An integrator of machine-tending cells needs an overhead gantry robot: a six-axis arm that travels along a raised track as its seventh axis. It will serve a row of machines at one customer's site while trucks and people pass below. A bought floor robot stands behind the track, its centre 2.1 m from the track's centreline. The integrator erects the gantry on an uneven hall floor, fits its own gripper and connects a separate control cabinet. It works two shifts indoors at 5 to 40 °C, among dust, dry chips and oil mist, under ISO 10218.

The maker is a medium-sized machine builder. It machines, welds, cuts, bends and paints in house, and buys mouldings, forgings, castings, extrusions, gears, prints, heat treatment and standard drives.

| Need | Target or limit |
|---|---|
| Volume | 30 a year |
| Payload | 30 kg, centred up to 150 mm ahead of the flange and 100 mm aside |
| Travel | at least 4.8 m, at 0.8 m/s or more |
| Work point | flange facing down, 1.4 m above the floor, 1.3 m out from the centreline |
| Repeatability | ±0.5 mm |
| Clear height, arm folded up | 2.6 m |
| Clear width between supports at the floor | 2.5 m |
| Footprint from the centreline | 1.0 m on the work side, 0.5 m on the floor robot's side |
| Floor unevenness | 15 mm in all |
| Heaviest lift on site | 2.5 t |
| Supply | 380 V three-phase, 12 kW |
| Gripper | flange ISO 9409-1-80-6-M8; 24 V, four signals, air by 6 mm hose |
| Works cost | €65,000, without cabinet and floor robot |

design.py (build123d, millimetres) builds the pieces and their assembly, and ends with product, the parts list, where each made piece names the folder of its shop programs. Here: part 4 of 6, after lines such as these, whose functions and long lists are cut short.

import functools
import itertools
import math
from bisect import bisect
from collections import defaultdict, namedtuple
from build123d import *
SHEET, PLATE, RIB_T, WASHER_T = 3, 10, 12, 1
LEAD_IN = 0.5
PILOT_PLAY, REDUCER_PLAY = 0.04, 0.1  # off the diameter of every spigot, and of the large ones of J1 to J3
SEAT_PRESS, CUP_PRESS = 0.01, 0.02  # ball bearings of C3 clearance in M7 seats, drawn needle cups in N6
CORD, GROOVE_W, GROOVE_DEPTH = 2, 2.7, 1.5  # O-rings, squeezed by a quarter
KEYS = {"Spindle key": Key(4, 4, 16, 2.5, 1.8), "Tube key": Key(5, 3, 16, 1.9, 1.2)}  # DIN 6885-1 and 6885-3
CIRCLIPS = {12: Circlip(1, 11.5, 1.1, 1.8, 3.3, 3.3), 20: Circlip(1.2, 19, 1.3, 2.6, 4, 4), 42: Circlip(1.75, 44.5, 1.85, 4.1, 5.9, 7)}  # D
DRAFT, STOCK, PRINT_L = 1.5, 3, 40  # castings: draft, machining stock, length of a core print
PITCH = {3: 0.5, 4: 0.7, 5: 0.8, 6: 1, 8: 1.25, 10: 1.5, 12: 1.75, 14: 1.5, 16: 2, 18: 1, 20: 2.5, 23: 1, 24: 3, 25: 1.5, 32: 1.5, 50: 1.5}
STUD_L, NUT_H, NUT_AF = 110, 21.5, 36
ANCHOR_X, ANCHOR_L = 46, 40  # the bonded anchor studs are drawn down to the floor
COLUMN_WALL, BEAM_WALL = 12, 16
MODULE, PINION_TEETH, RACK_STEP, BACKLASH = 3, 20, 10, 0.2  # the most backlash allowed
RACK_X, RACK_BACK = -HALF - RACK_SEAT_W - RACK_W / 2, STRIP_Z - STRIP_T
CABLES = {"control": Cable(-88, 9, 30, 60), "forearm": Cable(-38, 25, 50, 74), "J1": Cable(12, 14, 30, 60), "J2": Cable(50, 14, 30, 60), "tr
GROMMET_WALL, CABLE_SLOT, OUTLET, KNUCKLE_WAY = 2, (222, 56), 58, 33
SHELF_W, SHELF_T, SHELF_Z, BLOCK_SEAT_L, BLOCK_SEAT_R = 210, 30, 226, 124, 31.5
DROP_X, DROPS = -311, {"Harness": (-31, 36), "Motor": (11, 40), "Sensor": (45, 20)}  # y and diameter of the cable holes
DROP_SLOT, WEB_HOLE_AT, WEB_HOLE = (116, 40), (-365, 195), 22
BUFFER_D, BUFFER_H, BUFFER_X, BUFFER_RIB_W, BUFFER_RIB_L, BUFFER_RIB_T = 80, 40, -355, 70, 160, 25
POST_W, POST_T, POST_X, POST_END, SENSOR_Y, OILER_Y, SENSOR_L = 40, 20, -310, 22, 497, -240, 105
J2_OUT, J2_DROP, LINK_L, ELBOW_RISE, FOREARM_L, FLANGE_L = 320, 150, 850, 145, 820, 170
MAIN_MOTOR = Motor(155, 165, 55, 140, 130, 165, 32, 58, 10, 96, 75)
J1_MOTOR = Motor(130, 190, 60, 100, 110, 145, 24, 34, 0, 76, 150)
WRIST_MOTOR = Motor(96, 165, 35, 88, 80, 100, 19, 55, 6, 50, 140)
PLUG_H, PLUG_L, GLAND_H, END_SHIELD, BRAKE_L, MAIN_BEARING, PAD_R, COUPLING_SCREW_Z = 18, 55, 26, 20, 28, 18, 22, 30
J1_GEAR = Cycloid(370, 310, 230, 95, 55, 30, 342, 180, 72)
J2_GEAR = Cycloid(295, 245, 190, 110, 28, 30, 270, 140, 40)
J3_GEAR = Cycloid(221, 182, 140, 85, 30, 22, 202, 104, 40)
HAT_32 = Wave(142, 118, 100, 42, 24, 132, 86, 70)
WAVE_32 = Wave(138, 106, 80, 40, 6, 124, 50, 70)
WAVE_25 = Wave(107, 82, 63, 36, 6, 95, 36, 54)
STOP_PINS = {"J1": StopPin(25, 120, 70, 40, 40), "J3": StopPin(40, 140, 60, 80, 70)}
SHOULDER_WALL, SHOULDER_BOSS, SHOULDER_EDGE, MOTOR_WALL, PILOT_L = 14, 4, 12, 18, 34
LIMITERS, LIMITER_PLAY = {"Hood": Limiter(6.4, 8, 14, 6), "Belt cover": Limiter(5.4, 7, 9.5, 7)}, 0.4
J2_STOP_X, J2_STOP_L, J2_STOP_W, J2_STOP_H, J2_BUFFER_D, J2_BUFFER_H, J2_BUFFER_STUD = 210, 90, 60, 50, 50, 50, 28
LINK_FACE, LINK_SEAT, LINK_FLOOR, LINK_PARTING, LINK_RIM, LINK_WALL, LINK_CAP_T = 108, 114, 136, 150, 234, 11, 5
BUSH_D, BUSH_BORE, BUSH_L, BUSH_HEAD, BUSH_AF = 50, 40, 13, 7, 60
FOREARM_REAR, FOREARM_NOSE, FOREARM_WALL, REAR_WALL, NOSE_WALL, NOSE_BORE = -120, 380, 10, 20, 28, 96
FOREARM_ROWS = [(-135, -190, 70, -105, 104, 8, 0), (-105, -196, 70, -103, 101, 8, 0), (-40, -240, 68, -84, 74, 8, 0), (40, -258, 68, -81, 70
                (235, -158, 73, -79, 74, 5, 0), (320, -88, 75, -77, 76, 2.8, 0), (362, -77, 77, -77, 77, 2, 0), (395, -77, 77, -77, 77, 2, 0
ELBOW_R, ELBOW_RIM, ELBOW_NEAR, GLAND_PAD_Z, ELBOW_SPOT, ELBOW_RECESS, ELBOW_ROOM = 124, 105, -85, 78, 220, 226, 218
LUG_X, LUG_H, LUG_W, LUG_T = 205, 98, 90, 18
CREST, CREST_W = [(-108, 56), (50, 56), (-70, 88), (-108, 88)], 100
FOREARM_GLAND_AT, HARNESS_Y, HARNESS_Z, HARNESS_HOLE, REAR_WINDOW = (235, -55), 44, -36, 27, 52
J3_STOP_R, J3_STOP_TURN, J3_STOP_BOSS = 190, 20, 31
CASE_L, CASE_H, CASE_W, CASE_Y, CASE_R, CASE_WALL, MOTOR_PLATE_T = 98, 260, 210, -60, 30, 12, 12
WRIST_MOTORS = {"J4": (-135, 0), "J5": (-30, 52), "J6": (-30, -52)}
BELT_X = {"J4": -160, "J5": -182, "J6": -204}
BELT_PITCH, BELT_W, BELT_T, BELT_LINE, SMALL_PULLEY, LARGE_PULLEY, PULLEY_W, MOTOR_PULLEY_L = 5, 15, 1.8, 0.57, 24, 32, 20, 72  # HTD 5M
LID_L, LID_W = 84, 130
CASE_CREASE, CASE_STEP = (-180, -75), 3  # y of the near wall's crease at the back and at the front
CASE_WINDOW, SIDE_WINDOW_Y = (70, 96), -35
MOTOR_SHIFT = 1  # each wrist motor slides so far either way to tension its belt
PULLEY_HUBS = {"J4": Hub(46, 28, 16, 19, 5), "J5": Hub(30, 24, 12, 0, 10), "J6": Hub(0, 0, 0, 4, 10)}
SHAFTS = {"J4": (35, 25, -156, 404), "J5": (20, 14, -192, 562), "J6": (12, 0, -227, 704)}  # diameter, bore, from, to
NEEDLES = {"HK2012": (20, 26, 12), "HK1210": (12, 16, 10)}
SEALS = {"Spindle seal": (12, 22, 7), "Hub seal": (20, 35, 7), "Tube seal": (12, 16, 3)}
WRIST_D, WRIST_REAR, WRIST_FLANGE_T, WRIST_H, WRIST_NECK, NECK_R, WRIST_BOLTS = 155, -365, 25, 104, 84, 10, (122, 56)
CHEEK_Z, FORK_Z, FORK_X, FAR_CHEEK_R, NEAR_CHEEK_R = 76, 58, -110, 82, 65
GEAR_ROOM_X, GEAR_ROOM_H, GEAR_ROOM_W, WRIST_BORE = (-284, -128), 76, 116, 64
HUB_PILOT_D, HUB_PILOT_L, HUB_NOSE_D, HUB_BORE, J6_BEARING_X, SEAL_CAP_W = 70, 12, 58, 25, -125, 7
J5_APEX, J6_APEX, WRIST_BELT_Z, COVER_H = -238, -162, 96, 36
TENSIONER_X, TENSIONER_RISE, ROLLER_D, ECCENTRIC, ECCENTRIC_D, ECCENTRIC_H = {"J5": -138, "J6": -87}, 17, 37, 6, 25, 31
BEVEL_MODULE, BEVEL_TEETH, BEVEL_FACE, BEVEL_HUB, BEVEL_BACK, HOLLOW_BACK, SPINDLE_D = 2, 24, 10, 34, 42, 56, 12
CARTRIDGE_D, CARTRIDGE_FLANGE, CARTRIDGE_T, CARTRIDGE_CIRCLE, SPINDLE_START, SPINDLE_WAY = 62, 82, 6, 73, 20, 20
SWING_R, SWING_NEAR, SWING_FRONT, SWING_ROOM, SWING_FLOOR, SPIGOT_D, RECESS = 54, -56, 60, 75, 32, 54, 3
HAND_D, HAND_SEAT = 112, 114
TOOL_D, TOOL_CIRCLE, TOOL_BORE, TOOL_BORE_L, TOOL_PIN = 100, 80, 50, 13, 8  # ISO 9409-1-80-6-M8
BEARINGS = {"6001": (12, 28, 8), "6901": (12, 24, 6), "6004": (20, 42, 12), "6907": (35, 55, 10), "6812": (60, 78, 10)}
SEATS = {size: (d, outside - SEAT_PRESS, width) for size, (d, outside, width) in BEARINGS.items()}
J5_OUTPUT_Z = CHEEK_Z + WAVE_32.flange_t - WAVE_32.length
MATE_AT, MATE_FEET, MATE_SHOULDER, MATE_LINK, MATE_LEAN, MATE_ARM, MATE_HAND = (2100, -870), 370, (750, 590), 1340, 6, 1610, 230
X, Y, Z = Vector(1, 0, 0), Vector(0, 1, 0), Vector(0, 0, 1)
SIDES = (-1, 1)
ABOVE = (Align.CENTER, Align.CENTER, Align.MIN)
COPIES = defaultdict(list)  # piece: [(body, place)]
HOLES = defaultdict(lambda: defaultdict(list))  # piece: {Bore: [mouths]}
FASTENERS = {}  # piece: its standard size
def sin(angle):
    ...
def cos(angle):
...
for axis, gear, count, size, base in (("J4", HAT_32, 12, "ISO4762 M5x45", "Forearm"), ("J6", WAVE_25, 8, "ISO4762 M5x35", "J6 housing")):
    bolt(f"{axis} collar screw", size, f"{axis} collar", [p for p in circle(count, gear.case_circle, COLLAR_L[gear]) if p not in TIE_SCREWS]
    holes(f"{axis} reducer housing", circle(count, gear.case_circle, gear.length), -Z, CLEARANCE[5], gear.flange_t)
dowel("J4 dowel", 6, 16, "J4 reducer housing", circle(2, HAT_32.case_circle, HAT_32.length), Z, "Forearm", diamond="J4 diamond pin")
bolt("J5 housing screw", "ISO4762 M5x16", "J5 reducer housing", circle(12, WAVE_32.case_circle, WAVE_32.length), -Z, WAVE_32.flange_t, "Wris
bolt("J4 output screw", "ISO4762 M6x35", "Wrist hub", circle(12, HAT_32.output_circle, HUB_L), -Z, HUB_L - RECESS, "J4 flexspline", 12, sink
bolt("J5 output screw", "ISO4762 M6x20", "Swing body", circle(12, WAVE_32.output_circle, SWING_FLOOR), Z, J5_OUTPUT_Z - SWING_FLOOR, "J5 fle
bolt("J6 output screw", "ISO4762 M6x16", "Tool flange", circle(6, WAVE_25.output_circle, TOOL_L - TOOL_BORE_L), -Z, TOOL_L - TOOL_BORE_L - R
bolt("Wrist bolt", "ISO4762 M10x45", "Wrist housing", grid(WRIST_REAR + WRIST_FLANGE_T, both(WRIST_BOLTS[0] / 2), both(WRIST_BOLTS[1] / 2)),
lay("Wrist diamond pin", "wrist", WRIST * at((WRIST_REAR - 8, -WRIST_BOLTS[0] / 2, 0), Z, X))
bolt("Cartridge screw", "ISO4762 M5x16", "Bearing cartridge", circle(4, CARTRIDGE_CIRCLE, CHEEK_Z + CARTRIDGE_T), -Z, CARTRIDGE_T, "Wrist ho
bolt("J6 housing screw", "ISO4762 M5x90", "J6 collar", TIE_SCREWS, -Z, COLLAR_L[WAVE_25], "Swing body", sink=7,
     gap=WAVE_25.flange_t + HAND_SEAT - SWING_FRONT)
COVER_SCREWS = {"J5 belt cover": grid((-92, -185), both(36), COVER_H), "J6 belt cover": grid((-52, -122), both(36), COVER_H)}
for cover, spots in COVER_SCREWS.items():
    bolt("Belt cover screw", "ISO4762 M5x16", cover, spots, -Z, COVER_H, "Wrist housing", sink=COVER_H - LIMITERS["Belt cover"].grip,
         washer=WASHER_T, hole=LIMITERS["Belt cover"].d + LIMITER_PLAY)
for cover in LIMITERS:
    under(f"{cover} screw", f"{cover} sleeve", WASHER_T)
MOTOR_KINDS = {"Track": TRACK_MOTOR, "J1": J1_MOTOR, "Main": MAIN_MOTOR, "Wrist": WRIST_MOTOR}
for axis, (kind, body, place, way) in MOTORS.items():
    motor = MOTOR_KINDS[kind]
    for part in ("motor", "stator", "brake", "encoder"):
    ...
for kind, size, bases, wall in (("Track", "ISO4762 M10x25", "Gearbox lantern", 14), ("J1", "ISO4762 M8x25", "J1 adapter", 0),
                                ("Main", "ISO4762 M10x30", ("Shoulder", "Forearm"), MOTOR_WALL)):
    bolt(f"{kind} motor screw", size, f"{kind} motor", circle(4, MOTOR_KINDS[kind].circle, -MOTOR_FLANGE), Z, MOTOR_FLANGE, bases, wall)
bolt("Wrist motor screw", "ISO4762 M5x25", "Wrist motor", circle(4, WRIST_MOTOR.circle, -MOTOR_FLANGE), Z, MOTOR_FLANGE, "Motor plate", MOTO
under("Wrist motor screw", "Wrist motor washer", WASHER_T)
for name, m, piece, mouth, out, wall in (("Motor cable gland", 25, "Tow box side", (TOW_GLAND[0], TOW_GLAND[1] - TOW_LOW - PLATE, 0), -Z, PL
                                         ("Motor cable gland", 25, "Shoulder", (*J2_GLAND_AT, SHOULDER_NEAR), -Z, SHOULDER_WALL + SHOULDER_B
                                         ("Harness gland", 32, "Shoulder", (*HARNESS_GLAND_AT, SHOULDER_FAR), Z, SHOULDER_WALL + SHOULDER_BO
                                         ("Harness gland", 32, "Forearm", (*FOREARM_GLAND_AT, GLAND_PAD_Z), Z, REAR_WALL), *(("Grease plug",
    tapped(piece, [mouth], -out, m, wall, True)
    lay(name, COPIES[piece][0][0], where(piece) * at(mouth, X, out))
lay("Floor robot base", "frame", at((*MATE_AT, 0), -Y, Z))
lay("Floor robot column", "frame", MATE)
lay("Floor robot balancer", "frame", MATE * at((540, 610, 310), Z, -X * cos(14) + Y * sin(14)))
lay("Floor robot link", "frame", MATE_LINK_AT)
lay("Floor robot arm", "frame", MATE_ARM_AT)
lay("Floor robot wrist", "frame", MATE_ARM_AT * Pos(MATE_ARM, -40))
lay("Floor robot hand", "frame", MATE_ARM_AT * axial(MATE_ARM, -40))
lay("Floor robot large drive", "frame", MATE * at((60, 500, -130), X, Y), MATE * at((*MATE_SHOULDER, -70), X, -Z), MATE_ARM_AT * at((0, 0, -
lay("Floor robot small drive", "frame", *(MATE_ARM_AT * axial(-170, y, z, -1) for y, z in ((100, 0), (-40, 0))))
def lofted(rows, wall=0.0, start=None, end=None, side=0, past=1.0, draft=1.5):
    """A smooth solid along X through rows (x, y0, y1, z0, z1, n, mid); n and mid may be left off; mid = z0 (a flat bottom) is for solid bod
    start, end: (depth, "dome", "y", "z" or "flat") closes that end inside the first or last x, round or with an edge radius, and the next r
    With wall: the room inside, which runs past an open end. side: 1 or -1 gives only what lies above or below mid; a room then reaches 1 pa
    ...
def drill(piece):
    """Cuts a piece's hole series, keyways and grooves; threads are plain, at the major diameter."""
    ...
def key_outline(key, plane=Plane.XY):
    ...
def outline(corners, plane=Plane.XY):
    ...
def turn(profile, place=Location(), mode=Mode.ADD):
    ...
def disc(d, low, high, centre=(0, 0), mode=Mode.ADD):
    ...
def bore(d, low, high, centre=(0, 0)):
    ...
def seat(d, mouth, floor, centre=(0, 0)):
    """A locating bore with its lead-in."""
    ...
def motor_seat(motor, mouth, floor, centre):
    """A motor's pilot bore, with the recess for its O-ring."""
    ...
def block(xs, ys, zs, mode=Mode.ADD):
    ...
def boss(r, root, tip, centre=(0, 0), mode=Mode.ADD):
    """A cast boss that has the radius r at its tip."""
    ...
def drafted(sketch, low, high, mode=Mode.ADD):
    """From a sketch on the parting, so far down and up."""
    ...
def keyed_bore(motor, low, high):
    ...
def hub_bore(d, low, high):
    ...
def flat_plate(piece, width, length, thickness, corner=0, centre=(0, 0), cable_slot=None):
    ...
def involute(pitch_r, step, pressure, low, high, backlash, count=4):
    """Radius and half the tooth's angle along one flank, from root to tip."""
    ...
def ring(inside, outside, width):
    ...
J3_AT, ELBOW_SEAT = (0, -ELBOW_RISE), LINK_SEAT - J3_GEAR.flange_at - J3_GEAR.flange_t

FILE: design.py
@functools.cache
def forearm_skin():
    with BuildPart() as stock:
        drafted(outline([(FOREARM_REAR - 5, -400), (FOREARM_NOSE + 4.5, -400), (FOREARM_NOSE + 4.5, 200), (FOREARM_REAR - 5, 200)]), CASE_W, CASE_W)
    with BuildPart() as part:
        add(lofted(FOREARM_ROWS))
        add(stock.part, mode=Mode.INTERSECT)
        turn([(0, -ELBOW_RIM), (ELBOW_R, -ELBOW_RIM, 3), (ELBOW_R + 2.5, 0.5), (ELBOW_R, ELBOW_RIM), (0, ELBOW_RIM)], Pos(*J3_AT))
        boss(PAD_R, GLAND_PAD_Z / 2, GLAND_PAD_Z + STOCK, FOREARM_GLAND_AT)
        boss(J3_STOP_BOSS, GLAND_PAD_Z / 2, ELBOW_RIM, J3_STOP_AT)
        parting = Plane.XY.offset(0.5)
        drafted(outline([(LUG_X - LUG_T / 2, 50), (LUG_X + LUG_T / 2, 50), (LUG_X + LUG_T / 2, LUG_H), (LUG_X - LUG_T / 2, LUG_H)], parting), LUG_W / 2, LUG_W / 2)
        drafted(outline(CREST, parting), CREST_W / 2, CREST_W / 2)
    return part.part


@functools.cache
def forearm_cores():
    """The room for shafts and harness, and the grease room of J3."""
    with BuildPart() as room:
        add(lofted(FOREARM_ROWS, FOREARM_WALL))
        block((FOREARM_REAR + REAR_WALL, FOREARM_NOSE - NOSE_WALL), both(LINK_L), both(LINK_L), Mode.INTERSECT)
        bore(2 * ELBOW_R - 4, -CASE_W, CASE_W, J3_AT)
        block((FOREARM_REAR, 90), (-LINK_L, -ELBOW_RISE), both(CASE_W), Mode.SUBTRACT)
        bore(2 * PAD_R, GLAND_PAD_Z - REAR_WALL, GLAND_PAD_Z, FOREARM_GLAND_AT)
        floor = ELBOW_RIM - STOP_PINS["J3"].sunk - FOREARM_WALL
        turn([(0, -ELBOW_RIM), (J3_STOP_BOSS / 2, -ELBOW_RIM), (J3_STOP_BOSS / 2, floor - J3_STOP_BOSS), (J3_STOP_BOSS, floor), (J3_STOP_BOSS, ELBOW_RIM), (0, ELBOW_RIM)], Pos(*J3_STOP_AT), Mode.SUBTRACT)
        turn([(0, -NOSE_WALL - 5), (NOSE_BORE / 2, -NOSE_WALL - 5), (NOSE_BORE / 2, PRINT_L), (0, PRINT_L + 2)], axial(FOREARM_NOSE))
        for y in (0, HARNESS_Y - 12):
            turn([(0, -REAR_WALL - 5), (REAR_WINDOW / 2, -REAR_WALL - 5), (REAR_WINDOW / 2, PRINT_L), (0, PRINT_L + 1)], axial(FOREARM_REAR, y, 0, -1))
    near, ledge = ELBOW_NEAR + MOTOR_WALL, LINK_SEAT - J3_GEAR.length - 3
    with BuildPart() as barrel:
        turn([(0, near), (ELBOW_ROOM / 2, near, 8), (ELBOW_ROOM / 2, ledge, 4), (0, ledge)], Pos(*J3_AT))
        boss(J3_GEAR.body_d / 2 - STOCK - 2, ledge, ELBOW_RIM, J3_AT)
        boss(ELBOW_RECESS / 2 - STOCK - 2, ELBOW_SEAT + STOCK, ELBOW_RIM + PRINT_L, J3_AT)
        boss(MAIN_MOTOR.pilot / 2 - STOCK - 2, near, -ELBOW_RIM, J3_AT)
        boss(ELBOW_SPOT / 2 - STOCK - 2, ELBOW_NEAR - STOCK, -ELBOW_RIM - PRINT_L, J3_AT)
    return room.part, barrel.part


def make_forearm():
    with BuildPart() as part:
        add(forearm_skin())
        add(forearm_cores(), mode=Mode.SUBTRACT)
        block((FOREARM_REAR, FOREARM_NOSE), both(LINK_L), both(LINK_L), Mode.INTERSECT)
        bore(ELBOW_RECESS, ELBOW_SEAT, CASE_W, J3_AT)
        seat(J3_GEAR.body_d, ELBOW_SEAT, 0, J3_AT)
        bore(ELBOW_SPOT, -CASE_W, ELBOW_NEAR, J3_AT)
        motor_seat(MAIN_MOTOR, ELBOW_NEAR, 0, J3_AT)
        bore(2 * PAD_R + 4, GLAND_PAD_Z, CASE_W, FOREARM_GLAND_AT)
        drill("Forearm")
    return part.part


def case_outline(inset=0):
    with BuildSketch() as sketch:
        with Locations((CASE_Y, 0)):
            RectangleRounded(CASE_H - 2 * inset, CASE_W - 2 * inset, CASE_R - inset)
    return sketch.sketch


def case_window(place):
    with BuildSketch(Plane(place)) as sketch:
        RectangleRounded(*CASE_WINDOW, CASE_WALL)
    return sketch.sketch


def make_belt_case():
    _, outside, width = SEATS["6907"]
    with BuildPart() as part:
        extrude(case_outline(), CASE_L)
        extrude(case_outline(CASE_WALL), CASE_L - CASE_WALL, mode=Mode.SUBTRACT)
        seat(outside, CASE_L, CASE_L - width)
        bore(outside - 6, 0, CASE_L)
        for window in CASE_WINDOWS:
            extrude(case_window(window), -CASE_WALL, mode=Mode.SUBTRACT)
        low = CASE_Y - CASE_H / 2
        extrude(outline([(CASE_CREASE[0], 0), (CASE_CREASE[1], CASE_L), (low, CASE_L), (low, 0)], Plane.XZ.offset(CASE_W / 2 - CASE_STEP)), CASE_STEP, mode=Mode.SUBTRACT)
        drill("Belt case")
    return part.part


def make_motor_plate():
    _, outside, width = NEEDLES["HK1210"]
    with BuildPart() as part:
        extrude(case_outline(), MOTOR_PLATE_T)
        for centre in WRIST_MOTORS.values():
            bore(WRIST_MOTOR.pilot + 2 * MOTOR_SHIFT, 0, MOTOR_PLATE_T, centre)
        seat(outside - CUP_PRESS, MOTOR_PLATE_T, MOTOR_PLATE_T - width)
        drill("Motor plate")
    return part.part


def make_inspection_lid():
    return flat_plate("Inspection lid", LID_L, LID_W, SHEET, 8)


def make_motor_junction_box():
    with BuildPart() as part:
        Box(JUNCTION_W, JUNCTION_L, JUNCTION_H, align=ABOVE)
        chamfer(part.edges().filter_by(Axis.Z), 4)
        Box(JUNCTION_W - 16, JUNCTION_L + 28, 6, align=ABOVE)
        for y in both(14):  # the tool's socket and its air coupling
            disc(18, JUNCTION_H, JUNCTION_H + 16, (0, y))
            bore(12, JUNCTION_H + 4, JUNCTION_H + 16, (0, y))
        drill("Motor junction box")
    return part.part


def ground_shaft(piece, d, inside, low, high):
    """Hardened shafting, bought ground to j5: a light press in the ball bearings, and the needles' raceway."""
    with BuildPart() as part:
        turn([(0, low), (d / 2, low, LEAD_IN), (d / 2, high, LEAD_IN), (0, high)])
        if inside:
            bore(inside, low, high)
        for needle_seat in NEEDLE_SEATS[piece]:
            bore(*needle_seat)
        drill(piece)
    return part.part


def drive_shaft(axis):
    d, inside, start, end = SHAFTS[axis]
    return ground_shaft(f"{axis} shaft", d, inside, 0, end - start)


def make_j4_shaft():
    return drive_shaft("J4")


def make_j5_shaft():
    return drive_shaft("J5")


def make_j6_shaft():
    return drive_shaft("J6")


def pulley_r(teeth):
    return teeth * BELT_PITCH / (2 * math.pi) - BELT_LINE


def pulley_section(teeth):
    with BuildSketch() as sketch:
        Circle(pulley_r(teeth))
        with PolarLocations(pulley_r(teeth) - 0.6, teeth):
            Circle(1.55, mode=Mode.SUBTRACT)
    return sketch.sketch


def pulley(piece, teeth, bore_d, *hubs):
    """hubs: the diameter and the end of each step of its hub."""
    with BuildPart() as part:
        extrude(pulley_section(teeth), PULLEY_W / 2 - 1, both=True)
        for z in both(PULLEY_W / 2 - 0.5):
            disc(2 * pulley_r(teeth) + 5, z - 0.5, z + 0.5)
        for d, end in hubs:
            disc(d, *sorted((0, end)))
        hub_bore(bore_d, -CASE_L, CASE_L)
        drill(piece)
    return part.part


def shaft_pulley(axis):
    """The J4 pulley ends in a collar that bears on its bearing's inner ring."""
    hub, d = PULLEY_HUBS[axis], SHAFTS[axis][0]
    steps = [(hub.d, hub.to)] * bool(hub.d) + [(d + 6, FOREARM_REAR - BEARINGS["6907"][2] - BELT_X[axis])] * (axis == "J4")
    return pulley(f"{axis} shaft pulley", LARGE_PULLEY, d, *steps)


def make_motor_pulley():
    with BuildPart() as part:
        extrude(pulley_section(SMALL_PULLEY), MOTOR_PULLEY_L)
        tip = pulley_r(SMALL_PULLEY) + 1
        turn([(tip, MOTOR_PULLEY_L - 6), (tip, MOTOR_PULLEY_L), (tip - 4, MOTOR_PULLEY_L)], mode=Mode.SUBTRACT)  # leads it into the belt
        keyed_bore(WRIST_MOTOR, 0, MOTOR_PULLEY_L)
        drill("Motor pulley")
    return part.part


def belt(teeth, other_teeth, centres):
    """The belt's back, lying on both pulleys; its teeth are left off"""
    lean = math.degrees(math.asin((pulley_r(teeth) - pulley_r(other_teeth)) / centres))
    with BuildPart() as part:
        for rise, mode in ((BELT_T, Mode.ADD), (0.02, Mode.SUBTRACT)):
            a, b = pulley_r(teeth) + rise, pulley_r(other_teeth) + rise
            first, second = ([(x + r * sin(lean), side * r * cos(lean)) for side in SIDES] for x, r in ((0, a), (centres, b)))
            with BuildSketch():
                with BuildLine():
                    ThreePointArc(first[0], (-a, 0), first[1])
                    ThreePointArc(second[0], (centres + b, 0), second[1])
                    for ends in zip(first, second):
                        Line(*ends)
                make_face()
            extrude(amount=BELT_W / 2, both=True, mode=mode)
    return part.part


# ---------------------------------------------------------------- wrist


def collar_profile(gear, outside, skirt):
    length, flange = COLLAR_L[gear], gear.flange_d / 2 + 0.5
    return [(flange, -skirt), (outside / 2, -skirt, LEAD_IN), (outside / 2, length, 1.5), (gear.body_d / 2, length, LEAD_IN), (gear.body_d / 2, 0, LEAD_IN), (flange, 0)]


CARTRIDGE_END, SEAT_R, JOURNAL_R = CHEEK_Z + CARTRIDGE_T, SEATS["6001"][1] / 2, BEARINGS["6812"][0] / 2


def sealed_bore(seal, bearing_size, way_d, seal_floor, bearing_floor, mouth):
    """From the shaft's way out to the mouth: the seat of a seal, then that of a bearing."""
    seal_r, seat_r = SEALS[seal][1] / 2, SEATS[bearing_size][1] / 2
    return [(way_d / 2, seal_floor), (seal_r, seal_floor), (seal_r, bearing_floor, LEAD_IN), (seat_r, bearing_floor), (seat_r, mouth, LEAD_IN)]


SPINDLE_BORE = sealed_bore("Spindle seal", "6001", SPINDLE_WAY, SEAL_Z + SEALS["Spindle seal"][2], GEAR_SEAT + BEARINGS["6001"][2], GEAR_SEAT)
PROFILES = {
    "J4 collar": collar_profile(HAT_32, WRIST_D, HAT_32.flange_t - 0.5),
    "J6 collar": collar_profile(WAVE_25, HAND_D, WAVE_25.flange_t - RECESS - 0.5),
    "Wrist hub": [(HAT_32.output_d / 2, 0, LEAD_IN), (WRIST_D / 2, 0, 1.5), (WRIST_D / 2, HUB_L, 1.5), ((HUB_PILOT_D - PILOT_PLAY) / 2, HUB_L), ((HUB_PILOT_D - PILOT_PLAY) / 2, HUB_L + HUB_PILOT_L, 1),
                  (HUB_NOSE_D / 2, HUB_L + HUB_PILOT_L), (HUB_NOSE_D / 2, HUB_END, 1), *sealed_bore("Hub seal", "6004", HUB_BORE, HUB_SEAL_Z, HUB_SEAT, HUB_END)[::-1],
                  (HUB_BORE / 2, RECESS), (HAT_32.output_d / 2, RECESS)],
    "Bearing cartridge": [(JOURNAL_R, GEAR_SEAT, 1), (JOURNAL_R, 1 - SWING_NEAR), (CARTRIDGE_D / 2 - 0.01, 1 - SWING_NEAR, LEAD_IN), (CARTRIDGE_D / 2 - 0.01, CHEEK_Z), (CARTRIDGE_FLANGE / 2, CHEEK_Z),
                          (CARTRIDGE_FLANGE / 2, CARTRIDGE_END, LEAD_IN), (SEAT_R, CARTRIDGE_END, LEAD_IN), (SEAT_R, CARTRIDGE_END - 8), (SPINDLE_WAY / 2, CARTRIDGE_END - 8), *SPINDLE_BORE],
    "J6 housing": [((SPIGOT_D - PILOT_PLAY) / 2, GEAR_SEAT, 1), ((SPIGOT_D - PILOT_PLAY) / 2, SWING_FRONT), (HAND_D / 2, SWING_FRONT, 2),
                   (HAND_D / 2, HAND_SEAT + RECESS, LEAD_IN), (WAVE_25.flange_d / 2, HAND_SEAT + RECESS, LEAD_IN), (WAVE_25.flange_d / 2, HAND_SEAT), (26, HAND_SEAT), (26, SWING_FRONT + 10),
                   (SPINDLE_WAY / 2, SWING_FRONT + 10), *SPINDLE_BORE],
    "Tool flange": [(WAVE_25.output_d / 2, 0, LEAD_IN), (TOOL_D / 2, 0, 1), (TOOL_D / 2, TOOL_L, 1), (TOOL_BORE / 2, TOOL_L, LEAD_IN), (TOOL_BORE / 2, TOOL_L - TOOL_BORE_L),
                    (11, TOOL_L - TOOL_BORE_L), (11, RECESS), (WAVE_25.output_d / 2, RECESS)],
}


def turned_piece(piece):
    with BuildPart() as part:
        turn(PROFILES[piece])
        drill(piece)
    return part.part


def make_j4_collar():
    return turned_piece("J4 collar")


def make_j6_collar():
    return turned_piece("J6 collar")


def make_wrist_hub():
    return turned_piece("Wrist hub")


def make_bearing_cartridge():
    return turned_piece("Bearing cartridge")


def make_j6_housing():
    return turned_piece("J6 housing")


def make_tool_flange():
    return turned_piece("Tool flange")


@functools.cache
def wrist_skin():
    front = WRIST_REAR + WRIST_FLANGE_T
    with BuildPart() as part:
        for way, radius in zip(SIDES, (NEAR_CHEEK_R, FAR_CHEEK_R)):
            with BuildSketch() as side:
                Circle(radius)
                Rectangle(5 - front, WRIST_H, align=(Align.MAX, Align.CENTER))
                fillet([v for v in side.vertices() if FORK_X < v.X < -1], 50)
            extrude(amount=way * (CHEEK_Z + STOCK), taper=DRAFT)
        turn([(0, front - 10), (62, front - 10), (66, front + 22), (100, front + 70), (2 * WRIST_D, front + 71), (2 * WRIST_D, WRIST_D), (0, WRIST_D)], axial(0), Mode.INTERSECT)
        with BuildPart():
            drafted(outline([(WRIST_REAR - STOCK - 2, -WRIST_D), (front + STOCK + 1, -WRIST_D), (front + STOCK + 1, WRIST_D), (WRIST_REAR - STOCK - 2, WRIST_D)]), WRIST_D, WRIST_D)
            turn([(0, 2 * WRIST_REAR), (WRIST_D / 2, 2 * WRIST_REAR), (WRIST_D / 2, 0), (0, 0)], axial(0), Mode.INTERSECT)
    return part.part


WRIST_BORES = ((J5_APEX, 1, CARTRIDGE_D), (J6_APEX, -1, CARTRIDGE_D), (0, 1, WAVE_32.body_d), (0, -1, CARTRIDGE_D))  # x, side, diameter


@functools.cache
def wrist_cores():
    """The gear room, and the gap of the fork."""
    with BuildPart() as room:
        block(GEAR_ROOM_X, both(GEAR_ROOM_H / 2), both(GEAR_ROOM_W / 2))
        fillet(room.edges(), 6)
        turn([(0, WRIST_REAR - PRINT_L - 1), (WRIST_BORE / 2, WRIST_REAR - PRINT_L), (WRIST_BORE / 2, J5_APEX), (0, J5_APEX)], axial(0))
        for x, side, d in WRIST_BORES[:2]:
            boss(d / 2 - STOCK - 2, side * (GEAR_ROOM_W / 2 - 5), side * (CHEEK_Z + PRINT_L), (x, 0))
    with BuildPart() as gap:
        block((FORK_X, FAR_CHEEK_R + PRINT_L), both(FAR_CHEEK_R + PRINT_L), both(FORK_Z))
        fillet(gap.edges().filter_by(Axis.Y), 6)
    return room.part, gap.part


def make_wrist_housing():
    with BuildPart() as part:
        add(wrist_skin())
        add(wrist_cores(), mode=Mode.SUBTRACT)
        block((WRIST_REAR, WRIST_D), both(WRIST_D), both(CHEEK_Z), Mode.INTERSECT)
        with BuildSketch():
            with Locations(*grid(WRIST_REAR + WRIST_FLANGE_T + NECK_R, both((WRIST_NECK + WRIST_H) / 2))):
                SlotOverall(WRIST_H, 2 * NECK_R, rotation=90)
        extrude(amount=WRIST_D, both=True, mode=Mode.SUBTRACT)
        for x, side, d in WRIST_BORES:
            seat(d, side * CHEEK_Z, side * (FORK_Z - 1), (x, 0))
        for d, depth, mouth in ((HUB_PILOT_D, HUB_PILOT_L + 1, axial(WRIST_REAR)), (SEATS["6901"][1], FORK_X - J6_BEARING_X, axial(FORK_X, way=-1))):
            turn([(0, 0), (d / 2 + LEAD_IN, 0), (d / 2, LEAD_IN), (d / 2, depth), (0, depth)], mouth, Mode.SUBTRACT)
        drill("Wrist housing")
    return part.part


def swing_outline():
    with BuildSketch() as sketch:
        Circle(SWING_R)
        Rectangle(SWING_FRONT, 2 * SWING_R, align=(Align.MIN, Align.CENTER))
    return sketch.sketch


def make_swing_body():
    _, outside, width = SEATS["6812"]
    with BuildPart() as part:
        extrude(Pos(0, 0, SWING_NEAR) * swing_outline(), J5_OUTPUT_Z + RECESS - SWING_NEAR)
        seat(WAVE_32.output_d, J5_OUTPUT_Z + RECESS, J5_OUTPUT_Z)
        seat(outside, SWING_NEAR, SWING_NEAR + width)
        bore(SWING_ROOM, SWING_NEAR, SWING_FLOOR)
        turn([(0, 20), (SPIGOT_D / 2, 20), (SPIGOT_D / 2, SWING_FRONT - LEAD_IN), (SPIGOT_D / 2 + LEAD_IN, SWING_FRONT), (0, SWING_FRONT)], axial(0), Mode.SUBTRACT)
        drill("Swing body")
    return part.part


def belt_cover(piece, far_x, head_r, head_h):
    """A hood over both pulleys, with a round head over the wrist's centre."""
    r = CARTRIDGE_FLANGE / 2 + 5
    with BuildPart() as part:
        for inset, mode in ((0, Mode.ADD), (SHEET, Mode.SUBTRACT)):
            with BuildPart(mode=mode) as run:
                with BuildSketch():
                    with Locations((far_x / 2, 0)):
                        SlotCenterToCenter(-far_x, 2 * (r - inset))
                extrude(amount=COVER_H - inset)
                fillet(run.edges().group_by(Axis.Z)[-1], 14 - inset)
            with BuildPart(mode=mode) as head:
                Cylinder(head_r - inset, head_h - inset, align=ABOVE)
                fillet(head.edges().group_by(Axis.Z)[-1], 12 - inset)
            turn([(0, 0), (r + 1 - inset, 0), (r - 1 - inset, COVER_H + 4 - inset, 2), (0, COVER_H + 4 - inset)], mode=mode)
        for x, y, _ in COVER_SCREWS[piece]:
            disc(15, 0, COVER_H - 2, (x, y))
        drill(piece)
    return part.part


def make_j5_belt_cover():
    return belt_cover("J5 belt cover", J5_APEX, FAR_CHEEK_R - 4, 26)


def make_j6_belt_cover():
    return belt_cover("J6 belt cover", J6_APEX, NEAR_CHEEK_R - 3, 18)


def make_spindle():
    return ground_shaft("Spindle", SPINDLE_D, 0, SPINDLE_START, WRIST_BELT_Z + PULLEY_W / 2)


def wrist_belt(axis, apex):
    """The belt's back round both pulleys and under the roller; its teeth are left off"""
    roller, centres = Vector(TENSIONER_X[axis], TENSIONER_RISE), (Vector(apex, 0), Vector(0, 0))
    reach = pulley_r(SMALL_PULLEY) + BELT_T + ROLLER_D / 2
    ways = [(roller - centre).normalized().rotate(Axis.Z, -side * math.degrees(math.acos(reach / (roller - centre).length))) for side, centre in zip(SIDES, centres)]
    with BuildPart() as part:
        for rise, mode in ((BELT_T - 0.02, Mode.ADD), (0.02, Mode.SUBTRACT)):
            r = pulley_r(SMALL_PULLEY) + rise
            with BuildSketch():
                with BuildLine():
                    Line(*(centre - Y * r for centre in centres))
                    for side, centre, way in zip(SIDES, centres, ways):
                        ThreePointArc(centre - Y * r, centre + X * side * r, centre + way * r)
                        Line(centre + way * r, roller - way * (reach - r))
                    ThreePointArc(*(roller - way * (reach - r) for way in (ways[0], Y, ways[1])))
                make_face()
            extrude(amount=BELT_W / 2, both=True, mode=mode)
    return part.part


def make_tensioner_pulley():
    with BuildPart() as part:
        Cylinder(ROLLER_D / 2, PULLEY_W)
        bore(ECCENTRIC_D, -PULLEY_W, PULLEY_W)
    return part.part


def make_tensioner_eccentric():
    low, high = (WRIST_BELT_Z - CHEEK_Z + z for z in both(PULLEY_W / 2 + 0.05))
    with BuildPart() as part:
        with BuildSketch():
            RegularPolygon(ECCENTRIC_D / 2 + 2, 6, major_radius=False)
        extrude(amount=low)
        disc(ECCENTRIC_D - PILOT_PLAY, low, high)
        disc(ECCENTRIC_D + 4, high, ECCENTRIC_H)
        drill("Tensioner eccentric")
    return part.part


def bevel_gear(piece, bore_d, back):
    """A mitre gear about z with its apex at the origin."""
    r = BEVEL_MODULE * BEVEL_TEETH / 2
    cone = r / sin(45)
    toe, root = 1 - BEVEL_FACE / cone, 1.25 * BEVEL_MODULE * sin(45)
    flank = involute(cone, math.pi * BEVEL_MODULE, 20, cone - 1.7 * BEVEL_MODULE, cone + BEVEL_MODULE, 0.75 * BACKLASH, 3)
    heel = [Vector(q * cos(a) * sin(45), side * q * sin(a), 2 * r - q * cos(a) * cos(45)) for side in SIDES for q, a in flank[::-side]]
    tooth = Solid.make_loft([Wire.make_polygon([p * size for p in heel]) for size in (1, toe)], ruled=True)
    front = (r + root) * (toe - 0.01)
    with BuildPart() as part:
        turn([(0, front), ((r - root) * (toe - 0.01), front), ((r - root) * 1.01, (r + root) * 1.01), ((r - root) * 1.01, r + 4), (BEVEL_HUB / 2, r + 5), (BEVEL_HUB / 2, back - 1),
              (bore_d / 2 + 2.5, back - 1), (bore_d / 2 + 2.5, back), (0, back)])
        with PolarLocations(0, BEVEL_TEETH):
            add(tooth)
        hub_bore(bore_d, 0, back)
        drill(piece)
    return part.part


# ---------------------------------------------------------------- standard parts


@functools.cache
def fastener(size):
    norm, sizes = size.split()
    d, length = (int(v) for v in sizes.lstrip("M").split("x"))
    with BuildPart() as part:
        if norm == "ISO2338":
            turn([(0, 0), (d / 2, 0, LEAD_IN), (d / 2, length, LEAD_IN), (0, length)])
            return part.part
        turn([(0, -length), (d / 2, -length, LEAD_IN), (d / 2, 0), (0, 0)])
        head, key = 0, d / 2
        if norm == "ISO4762":
            across, key = {3: (5.5, 2.5), 4: (7, 3), 5: (8.5, 4), 6: (10, 5), 8: (13, 6), 10: (16, 8), 12: (18, 10), 16: (24, 14), 20: (30, 17)}[d]
            head = d
            turn([(0, 0), (across / 2, 0), (across / 2, head, d / 10), (0, head)])
        if norm == "ISO7380":
            across, key = {5: (9.5, 3), 6: (10.5, 4), 8: (14, 5), 10: (17.5, 6)}[d]
            head = 0.55 * d
            turn([(0, 0), (across / 2, 0), (across / 2, 0.15 * head), (0.45 * across, 0.4 * head), (0.23 * across, head), (0, head)])
        with BuildSketch(Plane.XY.offset(head)):
            RegularPolygon(key / 2, 6, major_radius=False)
        extrude(amount=-0.55 * (head or d), mode=Mode.SUBTRACT)
    return part.part

def diamond_pin(like="J4 dowel"):
    """Its head is relieved toward the round dowel or the pilot, so that it only clocks the piece and forgives 0.16 or more either way in their distance."""
    pin, land = fastener(FASTENERS[like]), 0.45
    d, _, length = pin.bounding_box().size
    r = (d - PILOT_PLAY) / 2
    with BuildSketch() as head:
        Polygon((r, land), (0, d / 3), (-r, land), (-r, -land), (0, -d / 3), (r, -land), align=None)
        Circle(r, mode=Mode.INTERSECT)
    with BuildPart() as part:
        add(pin)
        disc(d + SEAT_PRESS, LEAD_IN, length / 2 - LEAD_IN)
        with BuildSketch(Plane.XY.offset(length)):
            Circle(d)
            add(head.sketch, mode=Mode.SUBTRACT)
        extrude(amount=-length / 2 - LEAD_IN, mode=Mode.SUBTRACT)
    return part.part


def parallel_key(name):
    with BuildPart() as part:
        extrude(key_outline(KEYS[name]), KEYS[name].height)
    return part.part


def retaining_ring(d):
    clip = CIRCLIPS[d]
    floor, way = clip.groove / 2, math.copysign(1, d - clip.groove)
    eye_x, eye_r = (clip.gap + clip.lug) / 2 - 0.3, floor + way * (clip.lug / 2 + 0.1)
    with BuildPart() as part:
        with BuildSketch():
            Circle(max(floor, floor + way * clip.width))
            Circle(min(floor, floor + way * clip.width), mode=Mode.SUBTRACT)
            with Locations(*grid(both(eye_x), -math.sqrt(eye_r ** 2 - eye_x ** 2))):
                Circle(clip.lug / 2)
                Circle(clip.lug / 4, mode=Mode.SUBTRACT)
            Rectangle(clip.gap, d, align=(Align.CENTER, Align.MAX), mode=Mode.SUBTRACT)
        extrude(amount=clip.thick)
    return part.part


def make_sealing_cap():
    rim = BEARINGS["6901"][1] / 2
    with BuildPart() as part:
        turn([(rim - 1.5, 0), (rim, 0, LEAD_IN), (rim, SEAL_CAP_W), (0, SEAL_CAP_W), (0, SEAL_CAP_W - 1.5), (rim - 1.5, SEAL_CAP_W - 1.5)])
    return part.part


def nut(d, across, height):
    with BuildPart() as part:
        with BuildSketch():
            RegularPolygon(across / 2, 6, major_radius=False)
            Circle(d / 2, mode=Mode.SUBTRACT)
        extrude(amount=height)
    return part.part


def stud(d, length):
    with BuildPart() as part:
        turn([(0, -length), (d / 2, -length, 1), (d / 2, 0, 1), (0, 0)])
    return part.part


def gland(m, cable_d):
    with BuildPart() as part:
        add(nut(cable_d, m + 4, 6))
        turn([(m / 2 - 2, -10), (m / 2, -10), (m / 2, 8), (m / 2 + 2, 8), (m / 2 + 2, GLAND_H, 4), (cable_d / 2, GLAND_H), (cable_d / 2, 0)])
    return part.part


def bearing_ring(size, inner):
    """The light press on a j5 shaft is drawn in the inner ring, whose bore is made to the minus side."""
    d, outside, width = BEARINGS[size]
    race = d + 0.32 * (outside - d)
    return ring(d - SEAT_PRESS, race, width) if inner else ring(race + 0.1, outside, width)


def needle_bearing(size):
    d, outside, width = NEEDLES[size]
    return ring(d + 0.04, outside, width)


def limiter(cover):
    inside, outside, flange, grip = LIMITERS[cover]
    with BuildPart() as part:
        turn([(inside / 2, -grip), (outside / 2, -grip), (outside / 2, 0), (flange / 2, 0), (flange / 2, WASHER_T), (inside / 2, WASHER_T)])
    return part.part


def make_grease_plug():
    with BuildPart() as part:
        add(stud(14, 10))
        with BuildSketch():
            RegularPolygon(3.5, 6, major_radius=False)
        extrude(amount=-5, mode=Mode.SUBTRACT)
    return part.part


# ---------------------------------------------------------------- floor robot


def make_floor_robot_base():
    with BuildPart() as part:
        for z, length, width in ((45, 800, 840), (110, 800, 840), (240, 720, 790)):
            with BuildSketch(Plane.XY.offset(z)):
                RectangleRounded(length, width, 90)
        loft(ruled=True)
        disc(660, 240, 300)
        for y in both(250):
            extrude(outline([(y - 95, 125), (y + 95, 125), (y + 75, 215), (y - 75, 215)], Plane.YZ), 500, both=True, mode=Mode.SUBTRACT)
        block((335, 500), both(110), (110, 240), Mode.SUBTRACT)
        block((-520, -340), both(170), (110, 400))
        with BuildSketch():
            with Locations(*grid(both(MATE_FEET), both(MATE_FEET))):
                RectangleRounded(230, 310, 70)
        extrude(amount=45)
        for centre in grid(both(MATE_FEET + 65), [y + step for y in both(MATE_FEET) for step in both(95)]):
            disc(44, 45, 70, centre)
    return part.part


def make_floor_robot_column():
    with BuildPart() as part:
        with BuildSketch(Plane.XY.offset(-170)):
            Polygon((180, 330), (740, 355), (700, 820), (180, 640), align=None)
            with Locations(MATE_SHOULDER):
                Circle(245)
        extrude(amount=150)
        fillet(part.edges().group_by(Axis.Z)[0], 20)
        disc(440, -20, 0, MATE_SHOULDER)
        disc(400, 0, 30, MATE_SHOULDER)
        bore(290, -170, -70, MATE_SHOULDER)
        with Locations(at((*MATE_SHOULDER, -95), X, Y)):
            bore(36, 215, 260)  # for the lifting eye
        turn([(0, 300), (310, 300), (310, 350), (260, 410), (0, 410)], at((0, 0, 0), X, Y))
        block((-50, 200), (340, 500), (-235, -25))
        block((-60, 60), (380, 790), (130, 200))
    return part.part


def make_floor_robot_balancer():
    with BuildPart() as part:
        turn([(0, -40), (40, -40, 10), (40, 50), (26, 50), (26, 300), (70, 320), (95, 360), (95, 700, 30), (0, 700)])
        turn([(0, 0), (40, 0), (40, 110), (0, 110)], axial(0, 0, 556, -1))
    return part.part


def make_floor_robot_link():
    rows = [(x, -half, half, near, far, 4.5) for x, half, near, far in
            ((-225, 225, 40, 230), (70, 215, 48, 270), (320, 170, 112, 340), (650, 138, 160, 380), (1000, 132, 150, 345), (1260, 160, 108, 275), (1510, 170, 100, 250))]
    with BuildPart() as part:
        add(lofted(rows, start=(225, "z"), end=(170, "z"), draft=0))
        add(lofted([(x, y0 - 12, y1 + 12, near + 0.25 * (far - near), far - 0.35 * (far - near), 8) for x, y0, y1, near, far, _ in rows[1:-1]], draft=0))  # the rib along both flanks
        block((760, 820), both(70), (300, 382))  # the pad for a dress pack
        disc(380, 30, 130)
        disc(290, 90, 170, (MATE_LINK, 0))
    return part.part


def make_floor_robot_arm():
    rows = [(-170, -115, 175, -110, 80, 5), (130, -160, 140, -135, 82, 5), (450, -150, 90, -125, 95, 4), (850, -145, 68, -105, 105, 2.8), (1130, -155, 75, -115, 115, 2)]
    with BuildPart() as part:
        add(lofted(rows, draft=0))
        disc(340, -150, 90)
        turn([(0, 1100), (128, 1100, 8), (128, 1180), (122, 1184), (128, 1188), (128, 1260, 6), (112, 1260), (108, 1330), (88, 1380), (0, 1380)], axial(0, -40))
        block((300, 330), (60, 160), (-110, 50))
        extrude(outline([(330, 60), (330, 122), (450, 102), (900, 80), (900, 40)], Plane.XY.offset(-50)), 60)  # the rib along its back
        for x in (480, 820, 900):
            disc(50, 60, 112, (x, -20))
        with Locations(axial(1260, -40)):
            for x, y, _ in circle(12, 236, 0):
                disc(10, -1, 10, (x, y))
    return part.part


def make_floor_robot_wrist():
    with BuildPart() as part:
        add(lofted([(1380 - MATE_ARM, -82, 82, -82, 82, 2), (-120, -88, 88, -125, 100, 3), (-30, -100, 100, -150, 110, 4), (100, -100, 100, -150, 110, 4)], end=(100, "z"), draft=0))
        block((60, 200), both(200), both(200), Mode.SUBTRACT)
    return part.part


def make_floor_robot_hand():
    with BuildPart() as part:
        turn([(0, 60), (85, 60), (108, 120), (108, MATE_HAND - 20, 5), (80, MATE_HAND - 20), (80, MATE_HAND), (40, MATE_HAND), (40, MATE_HAND - 8), (0, MATE_HAND - 8)])
    return part.part


def floor_robot_drive(frame, length):
    with BuildPart() as part:
        Box(frame, frame, 0.8 * length, align=ABOVE)
        chamfer(part.edges().filter_by(Axis.Z), frame / 6)
        turn([(0, 0), (0.42 * frame, 0), (0.42 * frame, length, 8), (0, length)])
    return part.part


# ---------------------------------------------------------------- bill of materials

BLUE, TAN, GREY, DARK = "#0a0ae6 paint", "#e9a95f paint", "#585858 paint", "#4c4c4e paint"
S235, S355, SHAFT_STEEL, ALLOY, CAST_ALLOY = "mild steel S235", "structural steel S355", "hardened shaft steel", "aluminium 6061-T6", "aluminium A356"
MADE = [
    (S235, GREY, "Foot pad, Floor plate, Long pyramid plate, Short pyramid plate, Side pyramid plate, Long gusset, Short gusset, Side gusset"),
    (S355, BLUE, "End column, Middle column, Near beam module, Far beam module, Right guide strip, Middle guide strip, Left guide strip, Rack seat, Rail clamp"),
    (S235, BLUE, "End head plate, Middle head plate, End beam seat, Middle beam seat, Bulkhead, End cap, Hand hole cover, Upper apron, Lower apron, Wall end plate, Stop base, Stop rib, Stop web, Stop cover, Tray, Feed tray"),
    (S235, TAN, "Front plate, Upper shelf, Lower shelf, Carriage rib, Seat web, Arm seat, Buffer rib, Carriage end plate, Top cover, Bottom cover, J2 stop"),
    (S235, TAN, "Seat bar, Front cover, J1 stop, Tow box foot, Tow box roof, Tow box side, Tow box strut, Tow box wall, Tow box lid"),
    (S235, "zinc steel", "Limit cam, Post, Mesh adjuster"),
    ("stainless steel 304", "stainless steel", "Cable guard"),
    ("steel C45", "steel", "Rack, Block shim, J2 clamp ring, J3 clamp ring"),
    ("case-hardening steel 16MnCr5", "steel", "Pinion"),
    (SHAFT_STEEL, "steel", "J4 shaft, J5 shaft, J6 shaft, Spindle"),
    ("stainless steel 303", "stainless steel", "Tool flange"),
    (CAST_ALLOY, TAN, "Shoulder, Link arm, Forearm, Wrist housing"),  # the foundry's T6 treatment before machining has no step of its own
    (ALLOY, TAN, "Drive plate, J1 adapter, Belt case, Motor plate, J4 collar, Wrist hub, Swing body, J6 housing, J6 collar"),
    (ALLOY, "aluminium", "Bearing cartridge"),
    ("aluminium 5052-H32", TAN, "Shoulder cap, Elbow cap, Inspection lid"),
    ("PA12", TAN, "Hood, J5 belt cover, J6 belt cover"),
]
MATERIAL = {name: material for material, _, names in MADE for name in names.split(", ")}
FINISH = {name: finish for _, finish, names in MADE for name in names.split(", ")}
GROMMETS = {"Grommet": (CABLES["track"].hole, BEAM_WALL), "Large grommet": (CABLES["forearm"].hole, BEAM_WALL), "Web grommet": (WEB_HOLE, RIB_T),
            **{f"{name} grommet": (d, SHELF_T) for name, (_, d) in DROPS.items()}}
O_RINGS = {"J1 motor O-ring": J1_MOTOR.pilot, "Main motor O-ring": MAIN_MOTOR.pilot,
           **{f"{name} O-ring": d - 2 * GROOVE_DEPTH for name, d in (("Hub", HUB_PILOT_D), ("Cartridge", CARTRIDGE_D), ("J6 housing", SPIGOT_D))},
           **{f"J{k} case O-ring": gear.body_d - 2 * GROOVE_DEPTH for k, gear in enumerate((J1_GEAR, J2_GEAR, J3_GEAR), 1)}}


def thread(male, d, start, end):
    return {"male": male, "d": d, "pitch": PITCH[d], "from": plain(start), "to": plain(end)}


def taps(piece):
    return [thread(False, b.tap, p, Vector(p) + Vector(b.along) * b.thread) for b, mouths in HOLES[piece].items() if b.tap for p in mouths]


def unit(name, parts, material="steel", finish="steel"):
    """The pieces of one bought unit: {piece: grams, or (grams, words of its own)}."""
    entries = {}
    for piece, data in parts.items():
        grams, words = data if isinstance(data, tuple) else (data, {})
        entries[piece] = {"bought": name, "material": material, "finish": finish, "grams": grams, **({"threads": taps(piece)} if taps(piece) else {}), **words}
    return entries


def threaded(*threads):
    return {"threads": [thread(male, d, Z * start, Z * end) for male, d, start, end in threads]}


def bill():
    pieces = {name: {"folder": name.lower().replace(" ", "_"), "material": MATERIAL[name], "finish": FINISH[name]} for name in MATERIAL}
    pieces["Limit board"] = {"folder": "limit_board", "material": "FR4", "finish": "green plastic"}
    for name in ("Foot pad", "Post"):
        pieces[name]["threads"] = taps(name)
    pieces |= {name: {"bought": size} for name, size in FASTENERS.items()}
    pieces |= {name: {"bought": f"ORING {inside:g}x{CORD}"} for name, inside in O_RINGS.items()} | {"Wrist motor washer": {"bought": "ISO7089 M5"}}
    pieces |= {f"Bearing {size} {which} ring": {"bought": f"BEARING {size}"} for size in ("6001", "6901", "6004") for which in ("inner", "outer")}
    pieces |= {"Anchor stud": {"bought": f"ROD M16x{ANCHOR_L}"}, "Anchor nut": {"bought": "ISO4032 M16"}}
    pieces |= {"Levelling stud": {"bought": f"ROD M24x{STUD_L}"}, "Levelling nut": {"bought": "ISO4032 M24"}, "Foot lock nut": {"bought": "ISO4032 M24"}}
    rubber = {"material": "rubber NBR", "finish": "black rubber"}
    for kind, rating, brake, kg in (("Track", "3 kW, 10 N m, peak 30 N m, to 4500 rpm", 22, 19), ("J1", "3.8 kW, 15 N m, peak 45 N m, to 5000 rpm", 22, 14.5),
                                    ("Main", "4 kW, 18 N m, peak 50 N m, to 4500 rpm", 26, 16), ("Wrist", "1 kW, 3 N m, peak 10 N m, to 6000 rpm", 4, 5.4)):
        motor = MOTOR_KINDS[kind]
        socket = Vector(0, motor.frame / 2, -motor.socket)
        pieces |= unit(f"AC servo motor, frame {motor.frame}, 400 V, {rating}, with 24 V holding brake {brake} N m and safety-rated absolute encoder",
                       {f"{kind} motor": (220 * kg, {"material": "aluminium", "finish": DARK, "threads": [thread(True, 23, socket, socket + Y * 8)]}),
                        f"{kind} stator": (400 * kg, {"finish": "copper"}), f"{kind} rotor": 240 * kg, f"{kind} brake": 90 * kg,
                        f"{kind} encoder": (50 * kg, {"material": "aluminium", "finish": DARK})})
    for axis, name, kg in (("J1", "hollow cycloidal reducer 260C, 210 to 1, 2550 N m, main bearings 12700 N m", 62), ("J2", "cycloidal reducer 380N, 185 to 1, 3720 N m, main bearings 7050 N m", 42),
                           ("J3", "cycloidal reducer 125N, 121 to 1, 1225 N m, main bearings 3430 N m", 15)):
        pieces |= unit(name, {f"{axis} reducer case": (290 * kg, {"finish": TAN}), f"{axis} reducer carrier": 570 * kg, f"{axis} main bearing": 45 * kg,
                              f"{axis} lip seal": (3 * kg, rubber), f"{axis} input gear": 150 if axis == "J1" else 1400} | ({"J1 centre gear": 3000} if axis == "J1" else {}))
    for axis, name, kg in (("J4", "hollow hat unit 32, 80 to 1, 118 N m, tilting moment 580 N m", 3.1), ("J5", "shaft unit 32, 80 to 1, 118 N m", 2.6), ("J6", "shaft unit 25, 50 to 1, 39 N m", 1.4)):
        pieces |= unit(f"strain wave reducer, flat {name}, sealed, with crossed roller bearing",
                       {f"{axis} reducer housing": 550 * kg, f"{axis} flexspline": 270 * kg, f"{axis} wave generator": 180 * kg})
    for arguments in (
        ("right-angle planetary gearbox, 10 to 1, 300 N m, 5 arcmin, long output neck",
         {"Gearbox": (27000, {"finish": DARK}), "Gearbox lantern": (1600, {"material": "aluminium", "finish": "aluminium"}), "Gearbox output shaft": 4000, "Gearbox input shaft": 700}),
        ("profile rail and carriage 45, flanged, with wipers, 77.6 kN", {"Rail": (24000, {"finish": "#0c0ca8 paint"}), "Guide block": 2800}, "bearing steel"),
        ("closed cable chain 228 x 38, pitch 91, with end brackets", {"Chain link": 340, "Fixed chain bracket": 300, "Moving chain bracket": 260}, "PA6-GF30", "#858585 plastic"),
        ("bulkhead connector housing with four keyed M23 sockets and one M58 with an air port, 630 V 30 A, with earth contact", {"Base connector": 1400}, "aluminium", GREY),
        ("rectangular modular connector 93 x 56 with hood, power, signal and air modules, 630 V 30 A, with earth contact", {"Arm connector": 600}, "aluminium", GREY),
        *((f"rubber grommet {d} x {d - 2 * GROMMET_WALL} for a {wall} mm wall", {name: 6}, *rubber.values()) for name, (d, wall) in GROMMETS.items()),
        ("bare ring terminal 10 mm2, M8", {"Earth lug": 3.4}, "copper", "tin"),
        ("toothed lock washer DIN 6798 A 8.4", {"Earth lock washer": 0.7}, "spring steel"),
        ("cellular polyurethane buffer 80 x 40 with M12 x 35 stud", {"Buffer": (220, threaded((True, 12, 0, -PLATE - BUFFER_RIB_T)))}, "polyurethane on steel", "black rubber"),
        ("cellular polyurethane buffer 50 x 50 with M10 x 28 stud", {"J2 buffer": (110, threaded((True, 10, 0, -J2_BUFFER_STUD)))}, "polyurethane on steel", "black rubber"),
        *((f"polyurethane spring tube {pin.sleeve_d} x {pin.d} x {pin.sleeve_l}, 90 Shore A", {f"{axis} stop sleeve": grams}, "TPU", "black rubber") for (axis, pin), grams in zip(STOP_PINS.items(), (37, 320))),
        *((f"parallel key DIN6885 A {key.width} x {key.height} x {key.length}, steel C45", {name: 1.8}, "steel C45") for name, key in KEYS.items()),
        *((f"{'shaft circlip DIN 471' if clip.groove < d else 'bore circlip DIN 472'} {d} x {clip.thick}, groove {clip.groove} x {clip.slot}", {f"Circlip {d}": (grams, {"flexible": True})}, "spring steel", "blackened steel")
          for (d, clip), grams in zip(CIRCLIPS.items(), (0.5, 1.3, 5.4))),
        ("shim ring 12 x 18 x 0.5, steel, DIN 988", {"Gear shim": 0.6}),
        ("shim ring 20 x 28 x 0.5, steel, DIN 988", {"Hollow gear shim": 1.2}),
        *((f"rotary shaft seal {d} x {outside} x {width}, type A, fkm", {name: outside * width / 35}, "rubber FKM", "black rubber") for name, (d, outside, width) in SEALS.items()),
        ("sealing cap 24 x 7, nbr on a steel cup", {"Sealing cap": 5}, *rubber.values()),
        ("nylon cable bush M50 x 1.5, bore 40, with lock nut",
         {"Harness bush": (22, threaded((True, BUSH_D, 0, -BUSH_L))), "Bush nut": (9, threaded((False, BUSH_D, 0, BUSH_HEAD)))}, "PA6", "black plastic"),
        ("taper screw plug DIN906 M14x1.5, steel, hexagon socket 7", {"Grease plug": (9.4, threaded((True, 14, 0, -10)))}),
        *((f"flanged compression limiter {size.bore} x {size.d} x {size.grip}", {f"{cover} sleeve": 1.5}) for cover, size in LIMITERS.items()),
        ("inductive safety limit switch M18x1, 24 V, two self-testing PNP outputs, normally closed", {"Limit switch": (90, threaded((True, 18, 0, SENSOR_L - 8)))}, "stainless steel"),
        ("panel nut M18x1", {"Switch nut": (8, threaded((False, 18, 0, 4)))}, "stainless steel"),
        ("lubricating pinion, module 3, 20 teeth, helical, on a hollow axle with push-in port",
         {"Felt pinion": (40, {"material": "felt", "finish": "grey felt"}),
          "Felt pinion axle": (160, threaded((True, 18, POST_X - RACK_X + POST_T / 2, POST_X - RACK_X - POST_T / 2)))}),
        ("piston pump lubricator with a 120 cm3 cartridge, self-contained, 70 bar", {"Lubricator": (380, threaded((True, 10, 0, -9)))}, "PA6", "white plastic"),
        ("progressive grease distributor, five push-in outlets for 4 mm line", {"Grease distributor": 560}),
        ("shaft end washer 13 x 42 x 4", {"Pinion washer": 40}),
        *(("diamond locating pin 6 x 16, hardened", {f"{name} diamond pin": 3}) for name in ("J4", "Wrist", "Belt case")),
        ("diamond locating pin 10 x 24, hardened", {"Shoulder diamond pin": 11}),
        ("spacer sleeve M3 x 8", {"Board spacer": 1}, "brass", "brass"),
        ("right-angle hybrid plug M23, keyed, 630 V 30 A", {"Motor plug": (140, threaded((False, 23, 0, 10)))}, "zinc", DARK),
        ("cable gland M25", {"Motor cable gland": (45, threaded((True, 25, 0, -10)))}, "brass", "nickel"),
        ("cable gland M32, cable 18 to 25", {"Harness gland": (70, threaded((True, 32, 0, -10)))}, "brass", "nickel"),
        ("junction box with push-in contacts for the harness, four hybrid motor leads, M12 tool socket and G1/4 air coupling", {"Motor junction box": 450}, "aluminium", DARK),
        ("rotary shaft seal 80 x 100 x 10, type A, nbr", {"Sleeve seal": 45}, *rubber.values()),
        ("needle bearing HK2012, 20 x 26 x 12", {"Needle bearing HK2012": 14}, "bearing steel"),
        ("needle bearing HK1210, 12 x 16 x 10", {"Needle bearing HK1210": 5}, "bearing steel"),
        ("sealed ball bearing 6907, 35 x 55 x 10", {"Bearing 6907 inner ring": 28, "Bearing 6907 outer ring": 47}, "bearing steel"),
        ("sealed ball bearing 6812, 60 x 78 x 10", {"Bearing 6812 inner ring": 42, "Bearing 6812 outer ring": 63}, "bearing steel"),
        ("timing pulley HTD 5M, 32 teeth, 15 mm belt, bore 35, keyway", {"J4 shaft pulley": 200}),
        ("timing pulley HTD 5M, 32 teeth, 15 mm belt, bore 20, keyway", {"J5 shaft pulley": 280}),
        ("timing pulley HTD 5M, 32 teeth, 15 mm belt, bore 12, keyway", {"J6 shaft pulley": 260}),
        ("timing pulley HTD 5M, 24 teeth, 15 mm belt, bore 12, keyway, hub turned to 17 x 4", {"Wrist pulley": 140}),
        ("timing pulley HTD 5M, 24 teeth, 72 wide, bore 19, keyway", {"Motor pulley": 370}),
        ("belt tensioner, smooth roller 37 x 20 on sealed bearings and a 6 mm eccentric", {"Tensioner pulley": 85, "Tensioner eccentric": 125}),
        ("timing belt HTD 5M, 15 wide, 260 long", {"Short motor belt": 14}, "rubber", "black rubber"),
        ("timing belt HTD 5M, 15 wide, 410 long", {"Long motor belt": 21}, "rubber", "black rubber"),
        ("timing belt HTD 5M, 15 wide, 600 long", {"J5 belt": 31}, "rubber", "black rubber"),
        ("timing belt HTD 5M, 15 wide, 450 long", {"J6 belt": 23}, "rubber", "black rubber"),
        ("hardened mitre gear, module 2, 24 teeth, bore 12, keyway", {"Bevel gear": 180}),
        ("hardened mitre gear, module 2, 24 teeth, bore 20, keyway", {"Hollow bevel gear": 200}),
        ("floor-standing six-axis industrial robot, 120 kg payload, 3.7 m reach, complete as sold",
         {f"Floor robot {part}": (1000 * kg, {"finish": finish}) for part, kg, finish in (
             ("base", 300, "#6a6a6a paint"), ("column", 290, TAN), ("balancer", 45, "#303030 paint"), ("link", 230, TAN), ("arm", 170, TAN), ("wrist", 35, "aluminium"),
             ("hand", 25, "#222222 paint"), ("large drive", 27, "#303030 paint"), ("small drive", 12, "#303030 paint"))}, "cast iron"),
    ):
        pieces |= unit(*arguments)
    return pieces

# ---------------------------------------------------------------- joins, joints and drives


def copies(*pieces, near=None, within=0, body=None):
    return [f"{piece}-{number}" for piece in pieces for number, (on, place) in enumerate(COPIES[piece], 1)
            if body in (None, on) and (near is None or (place.position - near.position).length <= within)]
